We rent harvest machinery to apple growers, who now ask for an orchard transport robot: a driverless, battery-powered wheeled carrier with a bed that lifts and tips.
Each unit changes hands weekly, gets knocked against posts and trailers, and is handled by people with ten minutes' training.

1. Volume is 300 units a year. Cost ex works should be about €15,000 each, with little money tied up in tools.
2. It carries 300 kg. Six of the growers' crates (345 x 475 x 295 mm) must fit at once, no more than two high.
3. It is at most 1,300 mm wide and 1,600 mm long, and can turn right round within a 2.2 m circle at the row's end.
4. Unladen mass is at most 300 kg, for our delivery trailers.
5. Fully loaded, it keeps up with a picker at 1.2 m/s and climbs a 12% grass slope. It clears stones 110 mm high.
6. One charge lasts an 8-hour shift with 6 km of driving, half of it loaded. It charges from our 48 V, 20 A depot chargers.
7. The bed's floor is at most 700 mm above ground for loading, and rises with the full load to at least 800 mm for moving crates onto trailers.
8. The bed tips to at least 40 degrees to empty loose fruit, on yards that slope up to 4 degrees.
9. It follows a picker, drives a row by itself or obeys a hand remote. It stops for obstacles both ways, and has an emergency stop within reach at each end.
10. It works in rain, mud and wet grass, and is hosed down between hires.
11. With a flat battery it can still be pushed away.
12. A depot fitter can change damaged outer panels, drive parts and the battery with hand tools.

# The design

**What the rows and the load ask for**

I start with the weight. My sum is 169 kg for chassis, motors, nose and electrics, 57 for the wheels, 23 for the battery, 45 for the lift and 46 for the bed. That is 340 kg, 40 over the limit. I size everything for 640 kg loaded, or 6.28 kN.

On grass I assume a rolling resistance of a tenth of the weight. A 12% slope then takes 750 + 620 = 1,370 N. The worst case for the frame is a rut that leaves the robot on two diagonal wheels, with 3.14 kN on each.

**Turning in 2.2 m**

A steered front axle is kinder to turf. But with a 709 mm wheelbase and 40 degrees of mean lock, the outer front tyre sweeps a circle of about 3.2 m. Steering all four wheels far enough would do it, at the price of four steering joints. I fix the wheels and steer by driving the two sides against each other. The nose corner, 815 mm ahead of the wheels' middle and 446 mm out, then sweeps 1.86 m.

The price is scrub. At a friction of 0.7 the tyres resist with 0.7 x 6.28 kN x 0.355 m = 1.56 kN m. Over the 950 mm track that is 1.64 kN a side, or 353 N m at 215 mm tyre radius. A 900 mm wheelbase would raise this by a quarter, so the wheelbase stays short.

**Two motors, four driven wheels**

Four wheel motors would need four drives and four brakes, down in the mud. The cost aim decides for one 1.5 kW gear motor a side, with chains to both wheels. Either wheel can then use the whole side's torque when the other loses grip.

The reducer is 22:1 and the sprockets have 12 and 24 teeth, so 3,000 rpm becomes 68 rpm at the wheel, or 1.5 m/s. A 30-tooth sprocket would put the chain below the belly. Each wheel gets 90 N m continuously, so four give 4 x 90 / 0.215 = 1,670 N against the 1,370 N of the slope. The turn on the spot needs about 220 N m at each reducer with chain loss, 185 for scrub and 35 for rolling. That is over twice the continuous 94 N m, and only 6% inside the 235 N m allowed for 10 s. With all 235 N m on one chain the pull is 235 / 0.0307 = 7.7 kN, against a strength of 40 kN.

A gear motor reaches 295 mm inward and there are 380 mm between the inner walls, so two can't face each other. One lies ahead of the battery and one behind. The chain spans of 171 and 538 mm swap ends from side to side, and both sides use the same pieces.

Each axle is 35 mm quenched and tempered 42CrMo4 in two bought flange bearings, 141 mm apart. The wheel's middle is 163 mm outside the outer bearing, so 3.14 kN gives 512 N m. Turning on those two wheels adds 0.7 x 3.14 kN x 215 mm = 473 N m from the side, which makes 234 MPa in all, against a yield of about 650. But the axle turns under this load, and its collar starts at a sharp corner next to that bearing. Fatigue there has to be worked out, and may ask for a fillet. The bearing then sees 985 / 141 + 3.14 = 10.1 kN, against a static rating of 15.3.

**A tub that is also the chain case**

A tube frame would need separate chain cases and a belly guard. I fold a tub from 3 mm mild steel and weld in two 4.76 mm inner walls. The space between wall and tub is the chain case, 95 mm wide, with lift-off covers. All of it is laser-cut, folded and welded, with no special dies.

There is no suspension, which saves mass and wear parts. Standing on diagonal wheels therefore twists the open tub with 3.14 kN x 0.475 m = 1.5 kN m. A closed 40 x 40 mm rail along each top edge carries torque, and wings on the rear bulkhead cap the rails. I estimate 120 MPa at those corners, still to be tested.

**Lifting from under a low bed**

The crates go in three stacks, two side by side and one crosswise behind. They take 710 x 822 mm in a bed 877 mm wide inside and 835 mm long in the clear. The floor is at 602 mm.

A vertical screw actuator with 300 mm of stroke is about 490 mm long when shut, and there are only 417 mm between the chassis floor and the bed's bearers. Scissors fit. Their arms are 640 mm between end pins, of 12.7 x 50 mm S355 plate, reamed for 20 mm pins and dry bushes. One actuator pushes the crossbar of the inner arms.

The bottom position is the hardest. There the bed rises 626 mm per radian of arm, and the actuator moves 273. Load, bed and lift weigh 3.84 kN, so it needs 3.84 x 626 / 273 = 8.8 kN of its 10 kN. About 187 mm of stroke lifts the bed 300 mm. For travel the bed lies on four rubber buffers on the top rails, so road shocks bypass the scissors.

**Tipping without going over**

The bed hinges at the rear of the lift frame. A second 10 kN actuator works at a lever of 215 mm, which gives 2.15 kN m. An even load with the bed needs 1.2 kN m, and a load heaped in the front half 1.9. At 45 degrees the lever is down to 147 mm, or 1.47 kN m, against 1.34 for the heaped load.

With the load up at 45 degrees, I estimate that the robot goes over backward on a 12 degree slope, or on 9 once the load has slid to the gate. The controller therefore tips only with the lift down and on less than 5 degrees. The open tailgate lies 1.5 mm below the floor, so fruit slides over it.

**A nose that stays still**

Antennas, camera and operating controls need a steady base, so the nose bolts to the chassis and only the bed moves. A lidar looks out of a slot in the front cover, and a radar watches the rear. Covers are 3 mm ASA, formed over one-sided tools, with 2 degrees of draft on deep sides and generous radii. Injection moulds for panels up to 910 mm long don't pay at 300 a year.

**Current and cables**

The battery holds 51.2 V x 50 Ah = 2.56 kWh. Three loaded and three empty kilometres take about 1.07 kWh at 75% drive efficiency, and eight hours of electronics about 0.7.

Drives, contactor and all fuses but the charger's sit on an aluminium plate in a gasketed bay at the front. Cables enter it through split seals and are tied to welded bridges. The tip actuator's cable runs along a scissor arm. Each stop button breaks both channels of a safety relay, which cuts drive power, and the spring brakes close. Two pull knobs at the tail release the brakes.

**Building and mending it**

The welded chassis gets bearings, axles, motors and chains, then the battery from below and the power plate. The scissors go in as a unit, followed by the bed, nose, covers and wheels. Panels come off with screws. For a new battery the robot is raised 100 mm on its four jack pads and the tray is let down.

**Check against the brief**

Knocks against posts and trailers, and use after ten minutes' training: to be tested.

1. Volume and cost: not costed, so the €15,000 isn't shown. Two motors, cut and folded steel and formed covers serve the aim.
2. 300 kg and six crates: the crates fit; the frame's strength is to be tested on diagonal wheels, and the axles' fatigue is open.
3. Size: met, 1,150 mm wide and 1,386 mm long. Turning circle: met at 1.86 m, in short turns only; it scuffs turf. Whether the torque is enough with the full load on grass is to be tested.
4. Mass: missed, about 340 kg against 300. At least 40 kg must come out, plus the weight of what points 7 and 9 add, and where has to be worked out; or can your trailers carry more?
5. Speed: met, 1.5 m/s. Slope: enough by calculation; grip on wet grass to be tested. Clearance: 132 mm under the tray's screw heads on unloaded tyres. That leaves 22 mm for their squash, to be measured with the full load.
6. Shift: about 1.8 of 2.56 kWh, to be tested. Charging: the socket takes 20 A, but the charger's plug must bridge a pilot pair and its voltage must suit the pack; to be tested.
7. Floor height: met, 602 mm down and about 900 mm up. Lifting the full load is to be tested, as friction eats into the 1.2 kN in reserve. The raised scissors are open, so they move only while a key is held. For other people's hands, a pressure-sensitive edge under the bed's rim must halt its descent, and a skirt must close off the scissors, which nip fingers before the rim reaches the arm. It must hang from the lift frame, so that the bed can still tip; whether it folds flat enough under the bed is to be tested.
8. Tipping angle: met, 45 degrees, or 41 on a yard that falls 4 degrees toward the nose; with a heaped load to be tested. Stability on a 4 degree yard: to be tested.
9. Stops at both ends: met with the bed level and the gate shut, though the tail's button is low, at 440 mm. With the gate open on a level bed it lies 274 mm in under the gate's edge, so reach isn't shown there. Missed at the tail while the bed is tipped, as the open gate then hangs in front of that button. Each side of the bed needs a stop button near its rear end, clear of the gate, on a cable that follows the bed. Following, row driving, the hand remote and obstacle detection: to be tested. The front has no contact edge, which I count as a weak spot. Bumpers deep enough to stop from 1.2 m/s don't fit into 1,600 mm, so a safety-rated person detector at each end must stop the wheels short of contact. It must leave the lift live, and let the robot drive on without a reset once the way is clear.
10. Rain and mud: to be tested. Hosing: missed at the nose, whose chin has two open cable holes; it must be kept away from jets. Split seals must close these holes, and are then to be tested; how the camera's lead bends into its seal within 11 mm has to be worked out. Open drains in the nose's floor would let jets in too, so each of the four has a rubber lip valve that opens only outward. Whether the valves let water out and keep jets out is to be tested.
11. Pushing: the brakes release by hand. Rolling takes about 330 N unladen plus gear drag, to be tested.
12. Repair with hand tools: met for panels. Drive parts are to be tested, since the rear motor lies under the lift actuator. The battery also needs a jack.

**To do next**

1. Add the changes under points 7 and 9 and the chin's seals under point 10 to the model below, which still lacks them; they hold up its release.
2. Settle the weight, also unchanged there; it holds up the release too.
3. Before release, price parts and work, and work out the axles' fatigue.

design.py (build123d, millimetres) builds the pieces and their assembly, and ends with product, the parts list, where each made piece names the folder of its shop programs. Its other words: bodies: what moves as one, the first standing still; joins: how the copies of a body hold; joints: a tree, each at 0 in the pose drawn; stops: copies that meet at the end of a range; loops: pins that close a linkage; couples: gears, screws, belts and cables; rolls: how it runs on the floor; cables: drawn only; order: each copy with the way it comes from, and how far; show: about six seconds of the product at work; along: threaded on before the wire is fixed; carries: the load of its use; yearly: how many are made in a year; spec: the ratings, loads, sizes and flows of such a product; drives: what moves each axis; tools: tool points with their payload; harnesses: wires and cables with their ends, holds and runs, cut to length. Part 1 of 5:

FILE: design.py
"""Orchard transport robot: four skid-steered wheels and a bed for 300 kg that lifts and tips.

The nose points to -y; right is +x. Body panels and frame plates have the vehicle's datum as their
origin, so that they share its lines; all else stands on its own axis or seat.
"""
import functools
from math import acos, asin, atan2, cos, degrees, dist, hypot, radians, sin, tan

from build123d import *


def polar(length, angle, start=(0, 0)):
    return (start[0] + length * cos(radians(angle)), start[1] + length * sin(radians(angle)))


SIDES = (1, -1)
RIGHT, LEFT, REAR, FRONT, UP, DOWN = (1, 0, 0), (-1, 0, 0), (0, 1, 0), (0, -1, 0), (0, 0, 1), (0, 0, -1)

# Stock
THIN, SHEET, PLATE, HEAT_T, LUG_T, ARM_T = 1.52, 3.04, 4.76, 6.35, 9.53, 12.7
BEND_R = {THIN: 2, SHEET: 4}
TUBE, TUBE_WALL, TUBE_R = 40, 2.3, 4
CHANNEL_W, CHANNEL_H, CHANNEL_T = 50, 25, 6
WALL, DRAFT, WASHER_T = 3, 2, 1.6  # formed covers
CLEAR = {3: 3.4, 4: 4.5, 5: 5.5, 6: 6.6, 8: 9, 10: 11, 12: 14}
FLATS = {6: 10, 8: 13, 10: 16, 12: 18, 20: 30}
CLINCH_HOLE, STANDOFF_HOLE, RIVET_NUT_HOLE = 8.7, 4.2, {6: 9, 8: 11}
NECK_D, NECK_HOLE, BUTTON_HOLE, NOTCH_W, NOTCH_TO, NECK_L, LAMP_NECK = 22, 22.5, 22.3, 3.2, 13, 26, 16  # IEC 60947-5-1 panel cut-out, with its key notch

# Wheels
TYRE_D, TYRE_W, TYRE_BORE, BEAD_D, RIM_W, LUGS = 430, 200, 199, 203, 160, 18
TRACK, WHEELBASE, MID_Y = 950, 709, 75  # the wheelbase is what the two chains span
AXLE_Z, FRONT_Y, REAR_Y = TYRE_D / 2, MID_Y - WHEELBASE / 2, MID_Y + WHEELBASE / 2
STUD_CIRCLE, STUD_HOLE, DISC_T, HUB_WASHER_T = 110, 10.5, 3, 6  # 4 x 110 ATV pattern
HUB_X, HUB_L, HUB_D, HUB_FLANGE_D, HUB_FLANGE_T, HUB_PILOT = 384, 70, 59.9, 138, 10, 4
DISC_X = HUB_X + HUB_L - HUB_PILOT
AXLE_D, AXLE_FIT, AXLE_X, COLLAR_D, AXLE_THREAD, AXLE_END = 35, 34.96, 139, 45, 20, 488
AXLE_SHOULDER = HUB_X + HUB_L - 1
KEY_W, KEY_H, KEY_L, KEY_SINK, KEYWAY_TO = 10, 8, 63, 5, 20.8  # DIN 6885 A 10 x 8, two to a seat
GUARD_D, GUARD_WALL, GUARD_X, GUARD_L = 65, 2.5, 330, 68

# Chassis
TUB_X, BELLY_Z, TUB_TOP, TUB_L, CHEEK_Y = 293, 140, 500, 870, -530
TUB_IN, FLOOR_Z, TUB_FRONT, TUB_REAR = TUB_X - SHEET, BELLY_Z + SHEET, MID_Y - TUB_L / 2, MID_Y + TUB_L / 2
WALL_X, WALL_TOP, WALL_L = 190, 345, TUB_L - 2 * SHEET
CASE_IN = WALL_X + PLATE
CASE_COVERS, CASE_COVER_L, CASE_SCREW_Y, CASE_SCREW_Z = (-286, 0, 286), 284, 115, WALL_TOP - 15  # short enough to come out between the scissors
CASE_X, LAP_W, LAP_T = (TUB_IN + CASE_IN) / 2, 30, 2
DRAINS = [(s * x, MID_Y + y) for s in SIDES for x, places in ((100, (-355, 355)), (CASE_X, (-420, 0, 420))) for y in places]
JACK_PAD_D, JACK_PADS = 50, [(s * WALL_X, MID_Y + y) for s in SIDES for y in (-408, 408)]
RAIL_X, RAIL_TOP, RAIL_FRONT = TUB_X + TUBE / 2, 515, -485
RAIL_Z, PANEL_X, PANEL_LOW = RAIL_TOP - TUBE / 2, TUB_X + TUBE, 374
RAIL_REAR, WING_LOW, WING_TOE = TUB_REAR - SHEET, 400, 8  # the rear bulkhead's wings cap and brace the rails
FRONT_PANEL, REAR_PANEL = (-355, 344, (-90, 90)), (166, 688, (-311, -134, 134, 311))  # middle, length, screws
PANEL_SCREWS = [mid + s for mid, _, screws in (FRONT_PANEL, REAR_PANEL) for s in screws]
NOSE_BOLTS, NOSE_FOOT_L, BUFFERS_Y = (-415, -340), 176, (-240, 400)
HATCH_Z, HATCH_SCREWS = 425, [(s * 258, z) for s in SIDES for z in (370, 480)]
FASCIA_PLAN = [(125, -620), (220, -598), (331, -527)]
FASCIA_Y, FASCIA_BACK, FASCIA_KNEE = FASCIA_PLAN[0][1], -500, 298
SLOT_X, SLOT_Z, SLOT_H, SLOT_R = 295, 407, 52, 8
POCKET_X, POCKET_Y, POCKET_Z, POCKET_W, POCKET_H, POCKET_RIM = 175, -582, 338, 72, 58, 4.5
LAMPS = [(s * POCKET_X, POCKET_Z - 6) for s in SIDES]
BADGE_W, BADGE_H, BADGE_Z = 232, 74, 342
BADGE_SCREWS = [(s * 100, z) for s in SIDES for z in (318, 352)]
SHELF_Z, SLOT_BACK, SLOT_ROOF = 378, -538, 440
SHELF_BACK, BUMPER_BOLTS, SHELF_HOLE = -482, [(-504, 350), (-504, 315)], (-30, -516)
SKID_Y = FASCIA_Y + FASCIA_KNEE - BELLY_Z + WALL / sin(radians(45))
SKID = Plane((0, SKID_Y, BELLY_Z), x_dir=RIGHT, z_dir=(0, -1, -1))
SKID_SCREWS = [(s * 160, 80) for s in SIDES]

# Sealed power bay, between the front bulkhead and the bumper
GASKET_T, GASKET_SET, RIM_BAR = 3, 2, 16  # free and squeezed
BAY_Y, BAY_TOP, BAY_KNEE, BAY_TOE = -470, RAIL_TOP - GASKET_SET - SHEET, 190, -443
WINDOW_W, WINDOW_H, WINDOW_Z, LID_LAND = 524, 248, 360, 22
BAY, BAY_VENT, VENT_HOLE = Plane.XZ.offset(-BAY_Y), (230, 440), 12
BAY_SCREWS = [(u * (WINDOW_W + LID_LAND + 2) / 2, WINDOW_Z + v * (WINDOW_H + LID_LAND) / 2) for u in (-1, -0.5, 0, 0.5, 1) for v in (-1, 0, 1) if v or abs(u) == 1]

# Drive line
PITCH, ROLLER_D, LINK_H, LINK_T, LINK_GAP, TOOTH_W = 15.875, 10.16, 14.7, 2.2, 9.53, 8.6  # ISO 10190 chain 530, sealed
DRIVE_TEETH, AXLE_TEETH, SHORT_SPAN, SHORT_LINKS, LONG_LINKS = 12, 24, 171, 40, 86  # each chain has 1.8 of slack when new
LONG_SPAN = WHEELBASE - SHORT_SPAN
CHAIN_X, CHAIN_ROWS, SPROCKET_HUB_D, SPROCKET_HUB_L = CASE_X, 30, 58, 64
SPLINES, SPLINE_ROOT, SHAFT_D, SPLINE_W = 6, 23, 28, 6  # ISO 14 6 x 23 x 28
SPROCKET_L = CHAIN_ROWS + TOOTH_W
BOLT_SQUARE, PAD, PAD_T, BEARING_FOOT, BEARING_H = 92, 122, ARM_T, 16, 44.4  # UCF207 flange unit
SQUARE = [(a * BOLT_SQUARE / 2, b * BOLT_SQUARE / 2) for a in SIDES for b in SIDES]
AXLE_HOLE, PAD_HOLE, PILOT_HOLE, MOTOR_FOOT = 56, 94, 80.3, 14
RELEASE_Z, LEVER_AT, ANCHOR_AT, RELEASE_X = 282, -248, -272, 155  # hand release of the brakes: cable height, places along the motor, knobs
COLLAR_X = TUB_X + BEARING_H
AXLE_GROOVE, AXLE_GROOVE_W, AXLE_GROOVE_X = 33, 1.6, WALL_X - BEARING_H - 2.2  # DIN 471, 35 mm
IDLER_TEETH, IDLER_W, SLEEVE_D, SLEEVE_BORE, SLEEVE_L = 13, 12, 24, 10.5, TUB_IN - CASE_IN  # on a 6004 bearing
IDLER_SEAT = (SLEEVE_L + CHAIN_ROWS - IDLER_W) / 2
CHAINS = [(-1, SHORT_SPAN, SHORT_LINKS, 12, 15), (1, LONG_SPAN, LONG_LINKS, 20, 35)]  # way from the right motor, span, links, sag under the idler, travel left for wear


def pitch_r(teeth):
    return PITCH / 2 / sin(radians(180 / teeth))


def strand(span, links, sag=0):
    """Pins (up, along) of half a chain, from behind the drive sprocket to behind the axle, and the centre of an idler that presses it in by sag."""
    small, large = pitch_r(DRIVE_TEETH), pitch_r(AXLE_TEETH)
    first = [polar(small, -90 + k * 360 / DRIVE_TEETH) for k in range(DRIVE_TEETH // 4 + 1)]
    last = [polar(large, k * 360 / AXLE_TEETH, (0, span)) for k in range(-(span == SHORT_SPAN), AXLE_TEETH // 4 + 1)]
    free, normal = links // 2 + 2 - len(first) - len(last), -degrees(asin((large - small) / span))
    run = [polar(sag * (abs(2 * k / free - 1) - 1), normal, [a + (b - a) * k / free for a, b in zip(first[-1], last[0])]) for k in range(1, free)]
    return first + run + last, Location(polar(pitch_r(IDLER_TEETH), normal, run[free // 2 - 1]), normal + 180)


# Lift and tip
ARM_L, ARM_W, ARM_ANGLE, LIFT, TIP = 640, 50, 12, 300, 45
PIVOT_Y, LOW_Z = -215, 398
CROSS, (ROLL_Y, HIGH_Z) = polar(ARM_L / 2, ARM_ANGLE, (PIVOT_Y, LOW_Z)), polar(ARM_L, ARM_ANGLE, (PIVOT_Y, LOW_Z))
PIN_D, PIN_FIT, PIN_HEAD, PIN_HEAD_T, PIN_TIP, BUSH_D, SHIM = 20, 19.95, 27, 3, 4.5, 23, 2  # the scissors' pins are locked in the plain eyes, and run in the bushes
BUSH_L, BUSH_FLANGE_D, BUSH_FLANGE_T, HEAD_HOLE, EYE_LEAD = 10, 30, 1.5, 28, 0.5
CLIP_GROOVE, CLIP_W, END_PLAY = 19, 1.3, 0.5  # DIN 471, 20 mm
LOCK_D, LOCK_L, EYE_EDGE, BOSS_LOCK = 5, 8, 22, 12
LOCKS = {"Inner arm": [(ARM_L, ARM_W / 2)], "Outer arm": [(ARM_L / 2, ARM_W / 2), (ARM_L, ARM_W / 2)]}  # where a set screw enters the edge
INNER_X = 235.5
OUTER_X = INNER_X + ARM_T + SHIM
ROLL_X = OUTER_X + ARM_T + SHIM
TRACK_ROLLER_D, ROLLER_W, BOSS_D, BOSS_FIT, SPACER_D, SPACER_WALL = 38, 18, 36, 35.9, 27, 3
ROLLER_RUN, TUBE_SEAT = TRACK_ROLLER_D + 0.6, TUBE + 0.6  # milled between the channels' flanges; the runs stay bare, and are greased
SHORT_GRIP, MID_GRIP = 2 * ARM_T + SHIM, 3 * ARM_T + 2 * SHIM
FOOT_GAP = TUB_IN - INNER_X - ARM_T
EAR_X = INNER_X - FOOT_GAP - LUG_T
ARM_BOSS_L, ARM_BOSS_WALL = 2 * (FOOT_GAP - SHIM) + ARM_T, 7
LONG_GRIP, FORK_X, EYE_W = TUB_IN + SHORT_GRIP - EAR_X, MID_GRIP / 2 - LUG_T, 22
TRACK_Y, TRACK_L, TRACK_BOLTS = 334, 272, (-122, 112)  # the rollers run clear of the screw heads from one end switch to the other
CROSSBAR_AT, CROSSBAR, CROSSBAR_WALL, TIE_AT, EYE_AT, EYE_DROP = 372, 50, 4, 110, 385, 50
FRAME_TUBES, HANGER_Y, HANGER_W, HINGE_Y = (-265, 90), 465, 50, 520
FRAME_FRONT, FRAME_REAR, FRAME_END_R = FRAME_TUBES[0] - TUBE / 2, HINGE_Y + CHANNEL_W / 2, 26
SEAT_R, FRAME_SEATS = 8, [(FRAME_TUBES[0], TUBE, TUBE_SEAT), (FRAME_TUBES[1], TUBE, TUBE_SEAT), (TRACK_Y, 200, ROLLER_RUN), (HANGER_Y, HANGER_W, TUBE_SEAT)]  # middle, length, height
LIFT_FOOT, TIP_FOOT, TIP_EYE = (470, 178), (440, 320), (165, 536)
LIFT_SHUT, TIP_SHUT = 389, 349  # eye to eye at the inner end switch, which trips with the bed just pressed onto its buffers
TIP_SLOPE = 5  # degrees; with 300 kg tipped right up, the robot would overturn backward at 12, or at 9 once the load has slid to the gate


def lift_eye(angle):
    return polar(EYE_DROP, angle - 90, polar(EYE_AT, angle, (PIVOT_Y, LOW_Z)))


def tip_eye(angle):
    return polar(TIP_EYE[1] - HIGH_Z, 90 - angle, polar(HINGE_Y - TIP_EYE[0], 180 - angle, (HINGE_Y, HIGH_Z)))


LIFT_EYE, ARM_RAISED = lift_eye(ARM_ANGLE), degrees(asin((HIGH_Z - LOW_Z + LIFT) / ARM_L))
PROP_HOLE = ((CHANNEL_T + CHANNEL_H) / 2, round(polar(ARM_L, ARM_RAISED)[0]) + PIVOT_Y + 28 - TRACK_Y)  # a bolt dropped in here blocks the raised lift for service
LIFT_STROKE = round(dist(LIFT_FOOT, lift_eye(ARM_RAISED)) - dist(LIFT_FOOT, LIFT_EYE))
TIP_STROKE = round(dist(TIP_FOOT, tip_eye(TIP)) - dist(TIP_FOOT, TIP_EYE))

# Bed
BED_FRONT, BED_REAR, BED_X, BED_Z, BED_TOP = -286, 604, 440, 600, 862
BEARER_Z, BEARER_L, TIP_BEARER_W, TIP_BEARER_WALL, TIP_BEARER_R = BED_Z - TUBE / 2, 2 * BED_X, 60, 3, 5
BEARERS = (BUFFERS_Y[0], -40, BUFFERS_Y[1], BED_REAR - 1.5 * TUBE)
STRINGER = (TIP_EYE[0] + TIP_BEARER_W / 2, BEARERS[2] - TUBE / 2)
LIP, LIP_FRONT, LIP_REAR, WALL_END = 20, BED_FRONT + 26, BED_REAR - TUBE, BED_TOP - 7
SIDE_X, SIDE_IN, SIDE_EDGE, SIDE_TOP, SIDE_LOW, CREASE_HIGH, CREASE_LOW = 484, 436, 466, 869, 518, 775, 572
INLAY_FRONT, INLAY_REAR, INLAY_Z, INLAY_H, REFLECTOR_L = -270, 570, 692, 120, 165
SIDE_BOSSES = [(y, INLAY_Z + s * 35) for y in (-225, 150, 500) for s in SIDES]
SIDE_RAIL_D, SIDE_RAIL_WALL, SIDE_RAIL_R, SIDE_RAIL_L, SIDE_RAIL_Y, SIDE_RAIL_Z = 18, 5, 36, 580, 140, 908
SIDE_RAIL_FOOT, SIDE_RAIL_SCREWS, POST_D = 765, (780, 835), 11
GATE_X, GATE_Y, GATE_DEPTH, GATE_OPEN, GATE_PLAY, GATE_PIN, GATE_SHOULDER = 424, 588, 30, 90, 1, 12, 12
GATE_FACE, GATE_PIVOT_Z, GATE_IN = GATE_Y - GATE_DEPTH / 2, BED_Z - GATE_DEPTH / 2, GATE_X - LUG_T  # open, its face lies just under the floor's edge
LATCH_Z, LATCH_NOTCH, LATCH_NOSE, LATCH_PULL = 825, 9.5, 8, 12
CRATE_W, CRATE_L, CRATE_H, CRATE_NEST, CRATE_FRONT, CRATE_GAP = 345, 475, 295, 8, -261, 20

# Nose
NOSE_Y, NOSE_BACK, NOSE_X, NOSE_TOP, BROW_Z, CHIN_Z, CHIN_END = -728, -303, 379, 850, 762, 598, -503
SLOPE_ANGLE, CHIN_ANGLE, BROW_R, CHIN_R, SEAM_Z = 24, 20, 10, 22, 754
SLOPE = Plane((0, NOSE_Y, BROW_Z), x_dir=RIGHT, z_dir=(0, *polar(1, 90 + SLOPE_ANGLE)))
CHIN = Plane((0, NOSE_Y, CHIN_Z), x_dir=LEFT, z_dir=(0, *polar(1, 270 - CHIN_ANGLE)))
RIDGE_Y = NOSE_Y + (NOSE_TOP - BROW_Z) / tan(radians(SLOPE_ANGLE))
DIAMOND_Z, DIAMOND_PITCH, DIAMOND_RISE, DIAMONDS, DIAMOND_DEPTH = 678, 62, 17.5, 9, 8
CHIN_SCREWS = [(s * (x + d), run) for s in SIDES for x, run in ((188, 78), (320, 134)) for d in (-12, 12)]
POD_IN, POD_EDGE, POD_Y, POD_BROW, POD_CHIN, POD_TOP, POD_LOW, POD_R = 381, 455, -738, 770, 586, 867, 509, 9
BAND_X, BAND_W, BAND_T, BAND_END, GLUE_LINE = 425, 42, 2.5, -545, 0.05
LED_T, BAND_LEAD_Z, BAND_LEAD_HOLE = 1.5, 675, 12
BEZEL = [(NOSE_BACK - 20, 612), (NOSE_BACK - 20, 767), (-430, 767), (-560, 722), (-560, 646), (-425, 612)]
BEZEL_W, RECESS, STRIP_T, MARKER = 9, 5, 10, (-503, 692)
POD_BOSSES = [(-390, 740), (-390, 640), (-535, 665)]
HOOP_D, HOOP_HOLE, HOOP_WALL, HOOP_R, HOOP_Y = 22, 25, 2, 55, -347
HOOP = [(433, 700), (433, 958), (245, 1047)]
FILLER_Y, FILLER_T, FILLER_GRIP = NOSE_BACK - 9, 10, 1
HOOP_SCREWS, CRUSH_D, CRUSH_WALL, HOOP_GRIP = (720, 800), 11, 2, 0.5
RIB_X = HOOP[0][0] + HOOP_D / 2
TRAY_BACK, TRAY_Z = NOSE_BACK - 1, RAIL_TOP + THIN
LID_SCREWS = [(x, NOSE_BACK - 18) for x in (-340, -115, 115, 340)]
KNOB_RUN, DASH_BAR_RUN, BROW_BAR, BROW_WALL = 26, 159.5, 20, 1.5
BROW_BOSSES, TAPE, SEAM = [(s * 250, 730) for s in SIDES], 3, 2.2  # foam tape in the seams
DASH_X, DASH_W, DASH_RUN, DASH_H = 257, 210, 90, 146
GROOVE, GROOVE_L, LID_PADS = (82, 47), 120, [(s * 312, -517) for s in SIDES]
STOP, KEY, RESET, MODE, DISPLAY, HORN, RADIO = (312, 129), (207, 133), (262, 90), (333, 68), (-258, 112), (-320, 50), (-212, 186)
FOLLOW, SPEAKER, TOWER, ANTENNA = (0, -503), (82, -400), (196, -460), (422, -474)
PLINTH_TOP, TOWER_D, TOWER_RISE = 874, 42, 71
HOUSING_W, HOUSING_H, HOUSING_Y, HOUSING_Z = 226, 44, -712, 563
HOUSING_SCREWS, CAMERA_HOLE_RUN, CAMERA_Y, CAMERA_SCREW_X, CHIN_HOLE = [(s * 82, 68) for s in SIDES], 34, HOUSING_Y + 15.5, 22.5, (-SHELF_HOLE[0], 214)
HOUSING_DRAIN, HOUSING_DRAIN_D = (0, CAMERA_Y + 25), 8
NOSE_DRAINS, NOSE_DRAIN_D = [(s * 370, y) for s in SIDES for y in (-478, -320)], 12  # far enough out for the side panels to come off past the valves
COVER_BOSS_D, INSERT_D = 20, 6
POD_BOSS_L, SIDE_BOSS_L = SIDE_X - RECESS - WALL - RIB_X - SHEET, SIDE_X - 2 * WALL - BED_X

# Electrics: places on the heat plate (x, z) and on the nose floor (x, y)
HEAT = Plane((0, TUB_FRONT - HEAT_T, 0), x_dir=RIGHT, z_dir=FRONT)
HEAT_W, HEAT_H, HEAT_Z = 548, 340, 332
HEAT_SCREWS = [(s * 250, z) for s in SIDES for z in (300, 472)]
GROMMETS, GROMMET_HOLE, TRUNK = [(-115, 315), (0, 315), (115, 315)], 46, (0, -425)
BATTERY_D, STATUS_D, PHASES_D, FEEDBACK_D, ACTUATOR_D, REAR_D, TRUNK_D, STOPS_D, USB_D, COAX_D = 15.8, 3.1, 12, 6.5, 7, 8.8, 7.3, 6, 4, 2.8  # bundles
SEALS = {  # each bore's place in its seal, and its size
    "Left seal": {"left phases": (9, 4, PHASES_D), "left feedback": (-3, -11, FEEDBACK_D), "rear": (-9, 7, REAR_D)},
    "Middle seal": {"battery": (-6, -4, BATTERY_D), "status": (11, 8, STATUS_D)},
    "Right seal": {"right phases": (-10, 0, PHASES_D), "right feedback": (2, -12, FEEDBACK_D), "lift": (13, 0, ACTUATOR_D), "tip": (3, 12, ACTUATOR_D)},
    "Nose seal": {"trunk": (-8, 0, TRUNK_D), "stops": (10, 0, STOPS_D)}}
DRIVES, BARS, FUSE, CONTACTOR, CONVERTER = [(200, 222), (-200, 222)], [(0, 240), (0, 195)], (-130, 378), (-115, 440), (228, 402)
DRIVE_FEET = [(a * 64, b * 40) for a in SIDES for b in SIDES]
BAR_FEET, FUSE_FEET, CONTACTOR_FEET, CONVERTER_FEET = [(-62, 0), (62, 0)], [(-50, 0), (50, 0)], [(0, -37), (0, 37)], [(0, -50), (0, 50)]
BRANCH_FUSES, BRANCH_FEET, BRANCH_STUDS, BRANCH_H = [(-205, 425), (60, 362)], [(-36, 0), (36, 0)], [(-15, 0), (15, 0)], 20
UNIT_SCREWS = [(x + u, z + v) for places, feet in ((DRIVES, DRIVE_FEET), (BARS, BAR_FEET), ([FUSE], FUSE_FEET), (BRANCH_FUSES, BRANCH_FEET),
                                                  ([CONTACTOR], CONTACTOR_FEET), ([CONVERTER], CONVERTER_FEET)) for x, z in places for u, v in feet]
FOOT_T, DRIVE_H, BAR_H, FUSE_H, CONTACTOR_H, CONVERTER_H, ISOLATOR_H, COMPUTER_H, TERMINAL_H = 4.5, 46, 24, 26, 58, 34, 44, 62, 2
DRIVE_STUDS, BAR_STUDS = [(0, 5), (0, -27), (-4, 34), (18, 34), (40, 34)], [(x, 0) for x in (-39, -13, 13, 39)]  # a drive's are +, -, U, V, W
FUSE_STUDS, CONTACTOR_STUDS, ISOLATOR_STUDS = [(-25, 0), (25, 0)], [(-15, 0), (15, 0)], [(-16, 0), (16, 0)]
BOARD_W, BOARD_H, BOARD_T, STANDOFF_L, POWER_BOARD, CONTROL_BOARD = 190, 100, 1.6, 16, (60, 435), (180, -405)
BOARD_HOLES = [(u * (BOARD_W / 2 - 6), v * (BOARD_H / 2 - 6)) for u in (-1, 0, 1) for v in SIDES]
CAN, TRUNK_NETS = ["CANH", "CANL"], ["+12V", "CANH", "COIL", "+48V_KEY", "GND", "CANL", "PRECHARGE", "+48V_ON"]
REAR_STOP = ["STOP1", "S12", "STOP2", "S22"]
STOP_NETS = ["STOP1", "S12", "", "RESET", "S34", "BUS", "STOP2", "S22", "", "SAFE", "ENABLE", ""]
POWER_SOCKETS = {  # family, place, and the nets from pin 1 on; sockets that take the same plug have the same pin order
    "J1": ("Mega-Fit", (-45, -22), ["+48V", "+48V_DRIVE", "GND", "GND"]), "J2": ("Mini-Fit", (78, 22), ["+12V_IN", "+48V_ON", "GND", "GND"]),
    "J3": ("Micro-Fit", (-78, 28), ["SAFE", "COIL", "RESET", "S34", "", ""]),
    "J4": ("Micro-Fit", (80, -30), ["ENABLE", "GND", *CAN]), "J5": ("Micro-Fit", (-75, -30), ["ENABLE", "GND", *CAN]),
    "J6": ("Mini-Fit", (66, -10), ["+48V_LIFT", "GND", *CAN, "ENABLE", "GND"]), "J7": ("Mini-Fit", (42, -10), ["+48V_TIP", "GND", *CAN, "ENABLE", "GND"]),
    "J8": ("Micro-Fit", (-18, -30), CAN), "J9": ("Micro-Fit", (-80, -8), [*REAR_STOP, "+12V_REAR", "GND", *CAN]),
    "J10": ("Mini-Fit", (-45, 20), TRUNK_NETS), "J11": ("Micro-Fit", (-14, 22), STOP_NETS)}
CONTROL_SOCKETS = {
    "J1": ("Mini-Fit", (-74, -22), TRUNK_NETS), "J2": ("Mini-Fit", (-78, 4), ["+12V_PC", "GND", *CAN]),
    "J3": ("Micro-Fit", (46, 30), ["S11", "STOP1", "S21", "STOP2", "+48V_KEY", "S33", "RESET", "MODE", "GND", "+48V_ON"]),
    "J4": ("Micro-Fit", (16, 30), ["+12V_AUX", "GREEN", "AMBER", "RED", "", "", "", ""]), "J5": ("JST XH", (-20, 30), ["+12V_AUX", "GND", "LENGTH", "ANGLE"]),
    "J6": ("Micro-Fit", (-46, 30), ["+12V_AUX", "GND", *CAN, "HORN", "GND"]),
    "J7": ("Micro-Fit", (76, 30), ["+12V_AUX", "RIGHT_BAR", "+12V_AUX", "MARKERS"]), "J8": ("Micro-Fit", (-72, 30), ["+12V_AUX", "LEFT_BAR", "+12V_AUX", "MARKERS"]),
    "J9": ("Micro-Fit", (18, -38), ["+12V_AUX", "LAMPS"] * 2), "J10": ("Micro-Fit", (56, -26), STOP_NETS),
    "J11": ("Micro-Fit", (72, 2), ["+12V_AUX", "GND", "S11", "S12", "S21", "S22", "S33", "S34", "+12V_AUX", "SAFE", "+12V_AUX", "ENABLE", "+12V_AUX", "STOPPED"])}
COMPUTER, COMPUTER_FEET = (-170, -405), [(a * 98, b * 30) for a in SIDES for b in SIDES]
RELAY, RELAY_FEET, RELAY_H = (370, -400), [(0, -56), (0, 56)], 50
ISOLATOR, CHARGE_FUSE, LIDAR_Y = (-425, 440), (300, 313), -570
TAIL = Plane((0, TUB_REAR, 0), x_dir=LEFT, z_dir=REAR)
CHARGE, STOP_BOX, RADAR, RELEASES = (105, 322), (55, 440), (0, 245), [(-s * RELEASE_X, RELEASE_Z) for s in SIDES]  # as seen from behind
CHARGE_D, STOP_BOX_W, RADAR_PLUG, STOP_NECK = 30, 72, (55, 0), 40
FIXINGS = {"Charge socket": [(-27, 0), (27, 0)], "Stop box": [(-24, -24), (24, 24)], "Radar": [(-80, 0), (80, 0)], "Isolator": [(-24, 0), (24, 0)],
           "Follow head": [(-26, 0), (26, 0)], "Tower foot": [(-28, 0), (28, 0)], "Lamp": [(-18, 0), (18, 0)]}
TAIL_SCREWS = [(x + u, z + v) for (x, z), name in ((CHARGE, "Charge socket"), (STOP_BOX, "Stop box"), (RADAR, "Radar")) for u, v in FIXINGS[name]]
LAMP_SCREWS, MARKER_SCREWS = [(x + u, z) for x, z in LAMPS for u, _ in FIXINGS["Lamp"]], [(MARKER[0], MARKER[1] + u) for u, _ in FIXINGS["Lamp"]]
FOLLOW_SCREWS, TOWER_SCREWS = ([(x + u, y) for u, _ in FIXINGS[name]] for (x, y), name in ((FOLLOW, "Follow head"), (TOWER, "Tower foot")))
BATTERY_W, BATTERY_L, BATTERY_H, SILL_L, FLAT_W, FLAT_T, MAT_L, MAT_T = 300, 226, 200, 360, 40, 10, 50, 2
BATTERY_Z, BATTERY_BOLT_X, SILLS = BELLY_Z + FLAT_T + WASHER_T, 168, (MID_Y - 50, MID_Y + 50)
WELL_W, WELL_L = SILL_L + 6, 244  # the battery is charged in place; to renew it, the robot is raised 100 on its jack pads and the tray let down
WELL_SILLS = [MID_Y - s * (WELL_L + FLAT_W) / 2 for s in SIDES]
BATTERY_SCREWS, TRAY_SCREWS = ([(s * BATTERY_BOLT_X, y) for s in SIDES for y in sills] for sills in (SILLS, WELL_SILLS))
CABLE_BAR, CABLE_BAR_W, CABLE_BAR_T = (-204, 308), 20, 5
BAR_TIES = {"rear": -150, "left feedback": -124, "left phases": -100, "battery": -10, "status": 35, "right phases": 100, "right feedback": 124, "tip": 148, "lift": 174}
MOUNT_H, MOTOR_BOX_Z, MOTOR_LEADS = 7, -128, [(72, 13), (72, -15)]
LIFT_OUTLET, TIP_OUTLET = 75, 0  # angles of the sockets round the gear case
PLUGS = {"Micro-Fit 2x1": (6.9, 3.9, 6), "Micro-Fit 2x2": (6.9, 6.9, 6), "Micro-Fit 2x5": (15.9, 6.9, 6), "Mini-Fit 2x2": (9.6, 9.6, 9), "XT60": (15.5, 8.2, 8),
         "SB175": (54, 25, 22), "Superseal 2": (14, 13, 12), "SMA": (8, 8, 4), "USB-A": (16, 8, 12), "USB-C": (12, 6.5, 6.5),
         "M12 4": (15, 15, 9), "Deutsch 4": (15.5, 16, 14), "Deutsch 6": (20, 16, 14), "pluggable 3.81 14": (54.1, 11, 6)}  # across, and how far they go in
BATTERY_PORTS = {"main": ("SB175", (-15, -117, 176), FRONT), "status": ("Superseal 2", (45, -117, 176), FRONT), "charge": ("Deutsch 4", (-CHARGE[0], 117, 180), REAR)}
DRIVE_PORTS = {"feedback": ("Micro-Fit 2x5", (-32, 34, DRIVE_H + 4), UP), "control": ("Micro-Fit 2x2", (-46, 52, 18), REAR)}
CONVERTER_PORTS = {"both": ("Mini-Fit 2x2", (-15, 25, CONVERTER_H + 4), UP)}
RELAY_PORTS = {"all": ("pluggable 3.81 14", (0, 0, RELAY_H + 2), UP)}
COMPUTER_PORTS = {"supply": ("Micro-Fit 2x2", (92, 35, 35), RIGHT),
                  **{name: ("USB-A", (70 - 26 * k, -41, COMPUTER_H + 3), UP) for k, name in enumerate(("lidar", "camera", "speaker"))},
                  **{name: ("SMA", (-12 - 28 * k, -41, COMPUTER_H + 3), UP) for k, name in enumerate(("right aerial", "radio", "left aerial"))}}


# ---------------------------------------------------------------- features and places

def on(point, way):
    """The place of a piece whose z axis points that way."""
    return Plane(point, x_dir=UP if abs(Vector(way).X) > 0.9 else Vector(RIGHT) - Vector(way) * Vector(way).X, z_dir=way).location


def outward(side, x, y, z):
    return on((side * x, y, z), (side, 0, 0))


def inward(side, x, y, z):
    return on((side * x, y, z), (-side, 0, 0))


def spread(place, pattern):
    return [(place[0] + u, place[1] + v) for u, v in pattern]


FLIP = Rot(180, 0, 0)


def outline(plane, points, radius=0):
    with BuildSketch(plane, mode=Mode.PRIVATE) as sketch:
        with BuildLine():
            Polyline(*points, close=True)
        make_face()
        if radius:
            fillet(sketch.vertices(), radius)
    return sketch.sketch


def circles(plane, points, d):
    with BuildSketch(plane, mode=Mode.PRIVATE) as sketch:
        with Locations(*points):
            Circle(d / 2)
    return sketch.sketch


def oblong(plane, centre, w, h, radius=0):
    return outline(plane, spread(centre, [(-w / 2, -h / 2), (w / 2, -h / 2), (w / 2, h / 2), (-w / 2, h / 2)]), radius)


def hexagon(plane, flats):
    return outline(plane, [polar(flats / 2 / cos(radians(30)), 60 * k) for k in range(6)])


def folded(plane, points, t):
    """Section of a folded sheet: the points follow its outside, turning left."""
    with BuildSketch(plane, mode=Mode.PRIVATE) as sketch:
        with BuildLine():
            Polyline(*points)
            offset(amount=t, side=Side.LEFT, kind=Kind.INTERSECTION)
        make_face()
        for corner in points[1:-1]:
            fillet(sketch.vertices().sort_by_distance((*corner, 0))[1], BEND_R[t])
            fillet(sketch.vertices().sort_by_distance((*corner, 0))[0], BEND_R[t] + t)
    return sketch.sketch


def holes(plane, points, d, reach=1000):
    extrude(circles(plane, points, d), reach, both=True, mode=Mode.SUBTRACT)


def turned(profile, mode=Mode.ADD):
    revolve(outline(Plane.XZ, profile), Axis.Z, mode=mode)


def flange(corner, out, up, width, angle, length, t):
    """A flange folded toward up from a sheet that ends at setback(angle, t) + 2 * t before the outside corner."""
    plane = Plane(corner, x_dir=out, z_dir=Vector(out).cross(Vector(up)))
    extrude(folded(plane, [(-setback(angle, t) - 3 * t, 0), (0, 0), polar(length, angle)], t), width / 2, both=True)


def setback(angle, t):
    return (BEND_R[t] + t) * tan(radians(angle / 2))


def facet(x, y, z, angle, lean=0):
    """A cover's face through a point: its normal at that angle in the side view (0 rear, 90 up), leaning toward +x."""
    return Plane((x, y, z), z_dir=(tan(radians(lean)), *polar(1, angle)))


def faceted(faces, radius, inset=0):
    """The body behind these faces with all its edges blended, less inset all round."""
    with BuildPart(mode=Mode.PRIVATE) as body:
        Box(4000, 4000, 4000)
        for face in faces:
            split(bisect_by=face.offset(-radius), keep=Keep.BOTTOM)
        offset(amount=radius - inset, kind=Kind.ARC)
    return body.part


def dent(plane, points, depth, lean, grow=0):
    """What presses a recess into a face: the outline, anticlockwise, with leaning sides."""
    faces = [plane.offset(60), Plane(plane.origin - plane.z_dir * depth, z_dir=-plane.z_dir)]
    for a, b in zip(points, points[1:] + points[:1]):
        out = (plane.x_dir * (b[1] - a[1]) + plane.y_dir * (a[0] - b[0])).normalized()
        faces.append(Plane(plane.from_local_coords(a), z_dir=out - plane.z_dir * tan(radians(lean))))
    return faceted(faces, WALL, -grow)


def corners(centre, w, h):
    return spread(centre, [(-w / 2, -h / 2), (w / 2, -h / 2), (w / 2, h / 2), (-w / 2, h / 2)])


def ring(outer, bore, length):
    with BuildPart() as piece:
        extrude(circles(Plane.XY, [(0, 0)], outer), length)
        holes(Plane.XY, [(0, 0)], bore)
    return piece.part


def socket(kind, mouth, way, collar=2):
    (w, h, depth), plane = PLUGS[kind], Plane(on(mouth, way))
    if collar:
        extrude(oblong(plane, (0, 0), w + 2 * collar, h + 2 * collar), -depth - collar)
    extrude(circles(plane, [(0, 0)], w + 0.3) if kind.startswith("M12") else oblong(plane, (0, 0), w + 0.3, h + 0.3), -depth, mode=Mode.SUBTRACT)
    extrude(oblong(plane.offset(-depth), (0, 0), w / 2, 1), depth - 1)  # the contacts


def box_tube(length, w=TUBE, h=TUBE, wall=TUBE_WALL, radius=TUBE_R):
    """Hollow section along x, about its middle."""
    with BuildPart() as piece:
        with BuildSketch(Plane.YZ):
            RectangleRounded(w, h, radius)
            RectangleRounded(w - 2 * wall, h - 2 * wall, radius - wall, mode=Mode.SUBTRACT)
        extrude(amount=length / 2, both=True)
    return piece.part


def channel(y):
    """Section of the 50 x 25 channel at y: its back at x = 0, open toward +x."""
    w, h, t = CHANNEL_W / 2, CHANNEL_H, CHANNEL_T
    return outline(Plane.XZ.offset(-y), [(0, -w), (0, w), (h, w), (h, w - t), (t, w - t), (t, t - w), (h, t - w), (h, -w)])


# ---------------------------------------------------------------- chassis

def tension_slots(wall):
    for way, span, links, sag, wear in CHAINS:
        up, along, _ = strand(span, links, sag)[1].position
        middle = (SHORT_SPAN - WHEELBASE / 2 + way * along, AXLE_Z + up + (sag - wear) / 2)
        extrude(oblong(wall, middle, CLEAR[10], sag + wear + CLEAR[10], 5), 5, both=True, mode=Mode.SUBTRACT)


def make_tub():
    start = SKID_Y + setback(45, SHEET) + 2 * SHEET
    with BuildPart() as tub:
        extrude(folded(Plane.XZ.offset(-TUB_REAR), [(-TUB_X, TUB_TOP), (-TUB_X, BELLY_Z), (TUB_X, BELLY_Z), (TUB_X, TUB_TOP)], SHEET),
                TUB_REAR - CHEEK_Y, dir=FRONT)
        rake = [(start, BELLY_Z), (start, BELLY_Z + 12), (CHEEK_Y, BELLY_Z + 12 + start - CHEEK_Y), (CHEEK_Y, BELLY_Z)]
        extrude(outline(Plane.YZ, rake), TUB_X, both=True, mode=Mode.SUBTRACT)
        extrude(oblong(Plane.YZ, (TUB_REAR, TUB_TOP), 2 * SHEET, 2 * (TUB_TOP - WING_LOW)), TUB_X, both=True, mode=Mode.SUBTRACT)
        flange(SKID.origin, FRONT, UP, 500, 45, 100, SHEET)
        holes(SKID, SKID_SCREWS, CLINCH_HOLE, 5)
        holes(Plane.YZ, [(FRONT_Y, AXLE_Z), (REAR_Y, AXLE_Z)], AXLE_HOLE)
        holes(Plane.YZ, spread((FRONT_Y, AXLE_Z), SQUARE) + spread((REAR_Y, AXLE_Z), SQUARE), CLEAR[12])
        holes(Plane.YZ, [(PIVOT_Y, LOW_Z)], BOSS_D + 0.2)
        holes(Plane.YZ, [(TRACK_Y + y, LOW_Z) for y in TRACK_BOLTS], CLEAR[8])
        holes(Plane.YZ, BUMPER_BOLTS, CLEAR[10])
        holes(Plane.YZ.offset(-TUB_X), [ISOLATOR], BUTTON_HOLE, 5)
        holes(Plane(outward(-1, TUB_X, *ISOLATOR)), FIXINGS["Isolator"], CLEAR[6], 5)
        holes(Plane.XY, DRAINS, 10, FLOOR_Z)
        extrude(oblong(Plane.XY, (0, MID_Y), WELL_W, WELL_L, 5), FLOOR_Z, mode=Mode.SUBTRACT)
        holes(Plane.XY, TRAY_SCREWS, CLEAR[8], FLOOR_Z)
        for side in SIDES:
            wall = Plane((side * TUB_X, MID_Y, 0), x_dir=(0, side, 0), z_dir=(side, 0, 0))
            holes(wall, [(y + CASE_SCREW_Y, CASE_SCREW_Z) for y in CASE_COVERS], CLEAR[6], 5)
            tension_slots(wall)
    return tub.part


FUSE_TAPS = spread((MID_Y - CHARGE_FUSE[0], CHARGE_FUSE[1]), BRANCH_FEET)


def make_inner_wall():
    motor = (SHORT_SPAN - WHEELBASE / 2, AXLE_Z)
    axles = [(s * WHEELBASE / 2, AXLE_Z) for s in SIDES]
    with BuildPart() as wall:
        with BuildSketch(Plane.YZ):
            with Locations((0, (WALL_TOP + FLOOR_Z) / 2)):
                Rectangle(WALL_L, WALL_TOP - FLOOR_Z)
        extrude(amount=PLATE)
        tension_slots(Plane.YZ)
        holes(Plane.YZ, axles, AXLE_HOLE)
        holes(Plane.YZ, [p for axle in axles for p in spread(axle, SQUARE)], CLEAR[12])
        holes(Plane.YZ, [motor], PILOT_HOLE)
        holes(Plane.YZ, spread(motor, SQUARE), CLEAR[10])
        holes(Plane.YZ, [(y - CASE_SCREW_Y, CASE_SCREW_Z) for y in CASE_COVERS], CLEAR[6])
        holes(Plane.YZ, FUSE_TAPS, 5)
    return wall.part


def nut_pad(bore, thread):
    with BuildPart() as pad:
        extrude(oblong(Plane.XY, (0, 0), PAD, PAD, 15), PAD_T)
        holes(Plane.XY, [(0, 0)], bore)
        holes(Plane.XY, SQUARE, thread)
    return pad.part


def make_bearing_pad():
    return nut_pad(PAD_HOLE, 12)


def make_motor_pad():
    return nut_pad(PILOT_HOLE, 10)


def make_jack_pad():
    return ring(JACK_PAD_D, 20, HEAT_T)


def bulkhead(top):
    """Fills the tub; above it, it reaches the rails. The snipes are welded shut."""
    snipe = 2.5
    half = [(TUB_IN - snipe, FLOOR_Z), (TUB_IN, FLOOR_Z + snipe), (TUB_IN, TUB_TOP)] + [(TUB_X, TUB_TOP), (TUB_X, top)] * (top > TUB_TOP)
    return outline(Plane.XZ, half + [(-x, z) for x, z in reversed(half)])


def make_front_bulkhead():
    with BuildPart() as plate:
        extrude(bulkhead(BAY_TOP), SHEET)
        holes(Plane.XZ, GROMMETS, GROMMET_HOLE)
        holes(Plane.XZ, HEAT_SCREWS, CLINCH_HOLE)
    return plate.part


def make_bay_front():
    """Seam welded into the tub; its lower leg leans back behind the skid."""
    with BuildPart() as plate:
        extrude(folded(Plane.YZ, [(BAY_Y, BAY_TOP), (BAY_Y, BAY_KNEE), (BAY_TOE, FLOOR_Z)], SHEET), TUB_IN, both=True)
        chamfer([e for e in plate.edges() if abs(e.length - SHEET) < 0.01 and e.center().Z < BAY_KNEE - 20], 3)
        extrude(oblong(BAY, (0, (TUB_TOP + BAY_TOP) / 2), 2 * TUB_X, BAY_TOP - TUB_TOP), -SHEET)
        extrude(oblong(BAY, (0, WINDOW_Z), WINDOW_W, WINDOW_H, 10), -SHEET, mode=Mode.SUBTRACT)
        holes(BAY, BAY_SCREWS, CLINCH_HOLE)
    return plate.part


def bay_lid(t):
    extrude(oblong(Plane.XY, (0, WINDOW_Z), WINDOW_W + 2 * LID_LAND, WINDOW_H + 2 * LID_LAND, 10), t)


def make_bay_lid():
    with BuildPart() as lid:
        bay_lid(SHEET)
        holes(Plane.XY, BAY_SCREWS, CLEAR[6])
        holes(Plane.XY, [BAY_VENT], VENT_HOLE)
    return lid.part


def make_lid_gasket():
    """A washer lies in each hole, and sets the squeeze."""
    with BuildPart() as gasket:
        bay_lid(GASKET_T)
        extrude(oblong(Plane.XY, (0, WINDOW_Z), WINDOW_W, WINDOW_H, 10), GASKET_T, mode=Mode.SUBTRACT)
        holes(Plane.XY, BAY_SCREWS, 10)
    return gasket.part


def bay_rim(t):
    middle, depth = (0, (BAY_Y + TUB_FRONT + RIM_BAR) / 2), TUB_FRONT + RIM_BAR - BAY_Y
    with BuildPart() as rim:
        extrude(oblong(Plane.XY, middle, 2 * TUB_X, depth), t)
        extrude(oblong(Plane.XY, middle, 2 * (TUB_X - RIM_BAR), depth - 2 * RIM_BAR, 2), t, mode=Mode.SUBTRACT)
    return rim.part


def make_bay_rim():
    return bay_rim(SHEET)


def make_rim_gasket():
    """The nose's floor presses on it, and is the roof of the bay."""
    return bay_rim(GASKET_T)


def make_rear_bulkhead():
    """Its wings are welded all round to the rails' ends, and take their torque when the chassis twists."""
    face = Plane(TAIL.location * Pos(Z=-TUB_REAR))
    wing = [(TUB_IN, WING_LOW), (TUB_X + WING_TOE, WING_LOW), (PANEL_X, RAIL_TOP - TUBE), (PANEL_X, RAIL_TOP), (TUB_X, RAIL_TOP), (TUB_X, TUB_TOP), (TUB_IN, TUB_TOP)]
    with BuildPart() as plate:
        extrude(bulkhead(TUB_TOP), SHEET)
        with BuildSketch(Plane.XZ) as wings:
            add(outline(Plane.XY, wing))
            fillet(wings.vertices().group_by(Axis.Y)[-1], TUBE_R)
            mirror(about=Plane.YZ)
        extrude(amount=SHEET, dir=FRONT)
        extrude([oblong(Plane.XZ, (s * 170, HATCH_Z), 140, 110, 15).face() for s in SIDES], SHEET, mode=Mode.SUBTRACT)
        holes(face, [CHARGE], CHARGE_D + 0.5)
        holes(face, [STOP_BOX, *spread(RADAR, [RADAR_PLUG]), *RELEASES], BUTTON_HOLE)
        holes(face, HATCH_SCREWS + TAIL_SCREWS, CLINCH_HOLE)
    return plate.part


def make_rear_cover():
    """Closes the two hand holes by which the actuator pins are reached."""
    with BuildPart() as plate:
        extrude(oblong(Plane.XZ, (0, HATCH_Z), 2 * PANEL_X, 146, 5), THIN)
        extrude(oblong(Plane.XZ, (-STOP_BOX[0], STOP_BOX[1]), STOP_BOX_W + 3, STOP_BOX_W + 3, 6), THIN, mode=Mode.SUBTRACT)
        holes(Plane.XZ, HATCH_SCREWS, CLEAR[6])
    return plate.part


def make_top_rail():
    """Drilled on top and underneath, so that it serves either side."""
    with BuildPart() as rail:
        with Locations(Location((0, (RAIL_REAR + RAIL_FRONT) / 2, 0), (0, 0, 90))):
            add(box_tube(RAIL_REAR - RAIL_FRONT))
        holes(Plane.XY, [(0, y) for y in NOSE_BOLTS + BUFFERS_Y], RIVET_NUT_HOLE[8])
        holes(Plane.YZ.offset(TUBE / 2), [(y, 0) for y in PANEL_SCREWS], RIVET_NUT_HOLE[6], 5)
    return rail.part


def make_battery_sill():
    with BuildPart() as sill:
        Box(SILL_L, FLAT_W, FLAT_T)
        holes(Plane.XY, [(s * BATTERY_BOLT_X, 0) for s in SIDES], 8)
    return sill.part


def make_cable_bar():
    with BuildPart() as bar:
        Box(2 * WALL_X, CABLE_BAR_W, CABLE_BAR_T)
    return bar.part


def make_battery_tray():
    with BuildPart() as tray:
        extrude(oblong(Plane.XY, (0, MID_Y), WELL_W + 24, WELL_L + 2 * FLAT_W, 15), -SHEET)
        holes(Plane.XY, TRAY_SCREWS + BATTERY_SCREWS, CLEAR[8])
    return tray.part


def make_battery_mat():
    """A washer lies in its hole, so that the screw clamps steel and the rubber gives a fifth."""
    with BuildPart() as mat:
        extrude(oblong(Plane.XY, ((SILL_L - MAT_L) / 2 - BATTERY_BOLT_X, 0), MAT_L, FLAT_W, 3), MAT_T)
        holes(Plane.XY, [(0, 0)], 17)
    return mat.part


def make_chain_cover():
    half = SLEEVE_L / 2
    with BuildPart() as cover:
        extrude(folded(Plane.XZ, [(half, -26), (half, 0), (-half, 0), (-half, -26)], THIN), CASE_COVER_L / 2, both=True)
        for side in SIDES:
            holes(Plane.YZ.offset(side * half), [(side * CASE_SCREW_Y, CASE_SCREW_Z - WALL_TOP)], CLINCH_HOLE, 5)
    return cover.part


def make_cover_lap():
    """Stuck on the end of a chain cover, it roofs the gap to the next cover or the bulkhead."""
    with BuildPart() as lap:
        extrude(oblong(Plane.XY, (0, 0), SLEEVE_L - 0.4, LAP_W), LAP_T)
    return lap.part


def side_panel(panel, switch=False):
    mid, length, screws = panel
    with BuildPart() as skin:
        extrude(folded(Plane.XZ, [(TUB_X + 1, PANEL_LOW), (PANEL_X + THIN, PANEL_LOW), (PANEL_X + THIN, RAIL_TOP - 2)], THIN), length / 2, both=True)
        holes(Plane.YZ, [(y, RAIL_Z) for y in screws], CLEAR[6])
        if panel is FRONT_PANEL:  # the flange stops short of the front cover
            extrude([oblong(Plane.YZ, (s * length / 2, PANEL_LOW), 60, 14).face() for s in SIDES], PANEL_X + 5, mode=Mode.SUBTRACT)
        if switch:
            holes(Plane.YZ, [(mid - ISOLATOR[0], ISOLATOR[1])], 26)
    return skin.part


def make_front_panel():
    return side_panel(FRONT_PANEL)


def make_isolator_panel():
    return side_panel(FRONT_PANEL, switch=True)


def make_rear_panel():
    return side_panel(REAR_PANEL)


def make_bumper():
    """The beam behind the front cover; its top is the floor of the lidar slot."""
    face, back = FASCIA_Y + WALL, setback(90, SHEET) + 2 * SHEET
    half = [(TUB_IN - back, SHELF_BACK), (TUB_IN - back, -552), (215, -590), (150, face + back)]
    with BuildPart() as bumper:
        extrude(outline(Plane.XY.offset(SHELF_Z), half + [(-x, y) for x, y in reversed(half)]), SHEET, dir=DOWN)
        flange((0, face, SHELF_Z), FRONT, DOWN, BADGE_W, 90, 72, SHEET)
        for side in SIDES:
            flange((side * TUB_IN, BUMPER_BOLTS[0][0], SHELF_Z), (side, 0, 0), DOWN, 2 * (SHELF_BACK - BUMPER_BOLTS[0][0]), 90, 80, SHEET)
        holes(Plane.YZ, BUMPER_BOLTS, CLEAR[10])
        holes(Plane.XZ.offset(-face), BADGE_SCREWS, CLINCH_HOLE, 5)
        holes(Plane.XY, [(s * 22, LIDAR_Y) for s in SIDES], CLEAR[5])
        holes(Plane.XY, [(0, LIDAR_Y)], 24)
        holes(Plane.XY, [SHELF_HOLE], NECK_HOLE)
    return bumper.part


def make_slot_roof():
    """Back wall and roof of the lidar slot; it also backs the front cover."""
    half = [(SLOT_X + 2, SLOT_BACK), (SLOT_X + 2, SLOT_BACK - 6)] + [(x, y + WALL + 2) for x, y in reversed(FASCIA_PLAN[:2])]
    with BuildPart() as roof:
        extrude(folded(Plane.YZ, [(SLOT_BACK, SHELF_Z), (SLOT_BACK, SLOT_ROOF), (FASCIA_Y, SLOT_ROOF)], THIN), PANEL_X, both=True)
        extrude(outline(Plane.XY, half + [(-x, y) for x, y in reversed(half)]), SLOT_ROOF, dir=UP, mode=Mode.INTERSECT)
    return roof.part


def make_pocket_rim():
    w, h = POCKET_W + 7, POCKET_H + 7
    with BuildPart() as rim:
        extrude(oblong(Plane.XY, (0, 0), w + 2 * POCKET_RIM, h + 2 * POCKET_RIM, 4 + POCKET_RIM), WALL)
        extrude(oblong(Plane.XY, (0, 0), w, h, 4), WALL, mode=Mode.SUBTRACT)
    return rim.part


def make_bumper_plate():
    with BuildPart() as plate:
        extrude(oblong(Plane.XZ, (0, BADGE_Z), BADGE_W, BADGE_H, 6), SHEET)
        holes(Plane.XZ, BADGE_SCREWS, CLEAR[6])
    return plate.part


def under_chin(y):
    return CHIN_Z - (y - NOSE_Y) * tan(radians(CHIN_ANGLE)) - 4


FASCIA_CREST = [(x, under_chin(y)) for x, y in FASCIA_PLAN[:2]] + [(322, under_chin(FASCIA_BACK)), (350, under_chin(FASCIA_BACK))]


@functools.cache
def fascia_body(inset=0):
    plan = FASCIA_PLAN + [polar(100, 90 - DRAFT, FASCIA_PLAN[-1])]
    faces = [facet(0, FASCIA_Y, 0, 180), facet(0, FASCIA_Y, FASCIA_KNEE, 225), facet(0, FASCIA_Y, 575, 100), facet(0, FASCIA_BACK + 40, 0, 0)]
    faces += [Plane((s * a[0], a[1], 0), z_dir=(s * (b[1] - a[1]), a[0] - b[0], 0)) for s in SIDES for a, b in zip(plan, plan[1:])]
    with BuildPart(mode=Mode.PRIVATE) as body:
        add(faceted(faces, 12, inset))
        for side in SIDES:
            add(dent(Plane.XZ.offset(10 - POCKET_Y), corners((side * POCKET_X, POCKET_Z), POCKET_W, POCKET_H), 10, 8, inset), mode=Mode.SUBTRACT)
    return body.part


def make_front_cover():
    half = FASCIA_CREST + [(350, BELLY_Z)]
    with BuildPart() as cover:
        add(fascia_body())
        add(fascia_body(WALL), mode=Mode.SUBTRACT)
        extrude(outline(Plane.XZ.offset(-FASCIA_BACK), half + [(-x, z) for x, z in reversed(half)]), 200, dir=FRONT, mode=Mode.INTERSECT)
        extrude(oblong(Plane.XZ, (0, SLOT_Z), 2 * SLOT_X, SLOT_H, SLOT_R), 700, mode=Mode.SUBTRACT)
        holes(Plane.XZ, BADGE_SCREWS, CLEAR[6])
        holes(Plane.XZ, LAMPS, NECK_HOLE)
        holes(Plane.XZ, LAMP_SCREWS, CLEAR[5])
        holes(SKID, SKID_SCREWS, CLEAR[6], 5)
    return cover.part

# ---------------------------------------------------------------- wheels and drive line

def axle_profile():
    """(radius, distance from the vehicle's middle), from the inner end."""
    seat, collar, thread = AXLE_FIT / 2, COLLAR_D / 2, AXLE_THREAD / 2
    return [(seat - 1, AXLE_X), (seat, AXLE_X + 3), (seat, COLLAR_X), (collar - 0.5, COLLAR_X), (collar, COLLAR_X + 0.5), (collar, HUB_X - 0.5),
            (collar - 0.5, HUB_X), (seat, HUB_X), (seat, AXLE_SHOULDER - 1), (seat - 1, AXLE_SHOULDER), (thread, AXLE_SHOULDER),
            (thread, AXLE_END - 2), (thread - 2, AXLE_END)]


KEYS_X, RELIEF_D, RELIEF_W = (CHAIN_X, HUB_X + HUB_L / 2), 16.4, 5  # DIN 76 relief


def make_axle():
    with BuildPart() as axle:
        turned([(0, AXLE_X), *axle_profile(), (0, AXLE_END)])
        turned(corners((RELIEF_D / 2 + 2, AXLE_SHOULDER + RELIEF_W / 2), 4, RELIEF_W), Mode.SUBTRACT)
        turned(corners((AXLE_GROOVE / 2 + 1, AXLE_GROOVE_X + AXLE_GROOVE_W / 2), 2, AXLE_GROOVE_W), Mode.SUBTRACT)
        with BuildSketch(*[Plane(Rot(Z=turn) * Plane.YZ.offset(AXLE_D / 2 - KEY_SINK).location) for turn in (0, 180)]):
            with Locations(*[(0, x) for x in KEYS_X]):
                SlotOverall(KEY_L, KEY_W, rotation=90)
        extrude(amount=KEY_H, mode=Mode.SUBTRACT)
    return axle.part


def make_axle_key():
    with BuildPart() as key:
        with BuildSketch(Plane.YZ):
            SlotOverall(KEY_L, KEY_W, rotation=90)
        extrude(amount=KEY_H)
    return key.part


STUDS = [polar(STUD_CIRCLE / 2, 45 + 90 * k) for k in range(4)]


def hub_profile():
    boss, rim, face = HUB_D / 2, HUB_FLANGE_D / 2, HUB_L - HUB_PILOT
    return [(boss - 1, 0), (boss, 1), (boss, face - HUB_FLANGE_T), (rim - 1, face - HUB_FLANGE_T), (rim, face - HUB_FLANGE_T + 1), (rim, face - 1),
            (rim - 1, face), (boss, face), (boss, HUB_L - 1), (boss - 1, HUB_L)]


def bore_profile(d, length, lead=0.5):
    return [(d / 2 + lead, length), (d / 2, length - lead), (d / 2, lead), (d / 2 + lead, 0)]
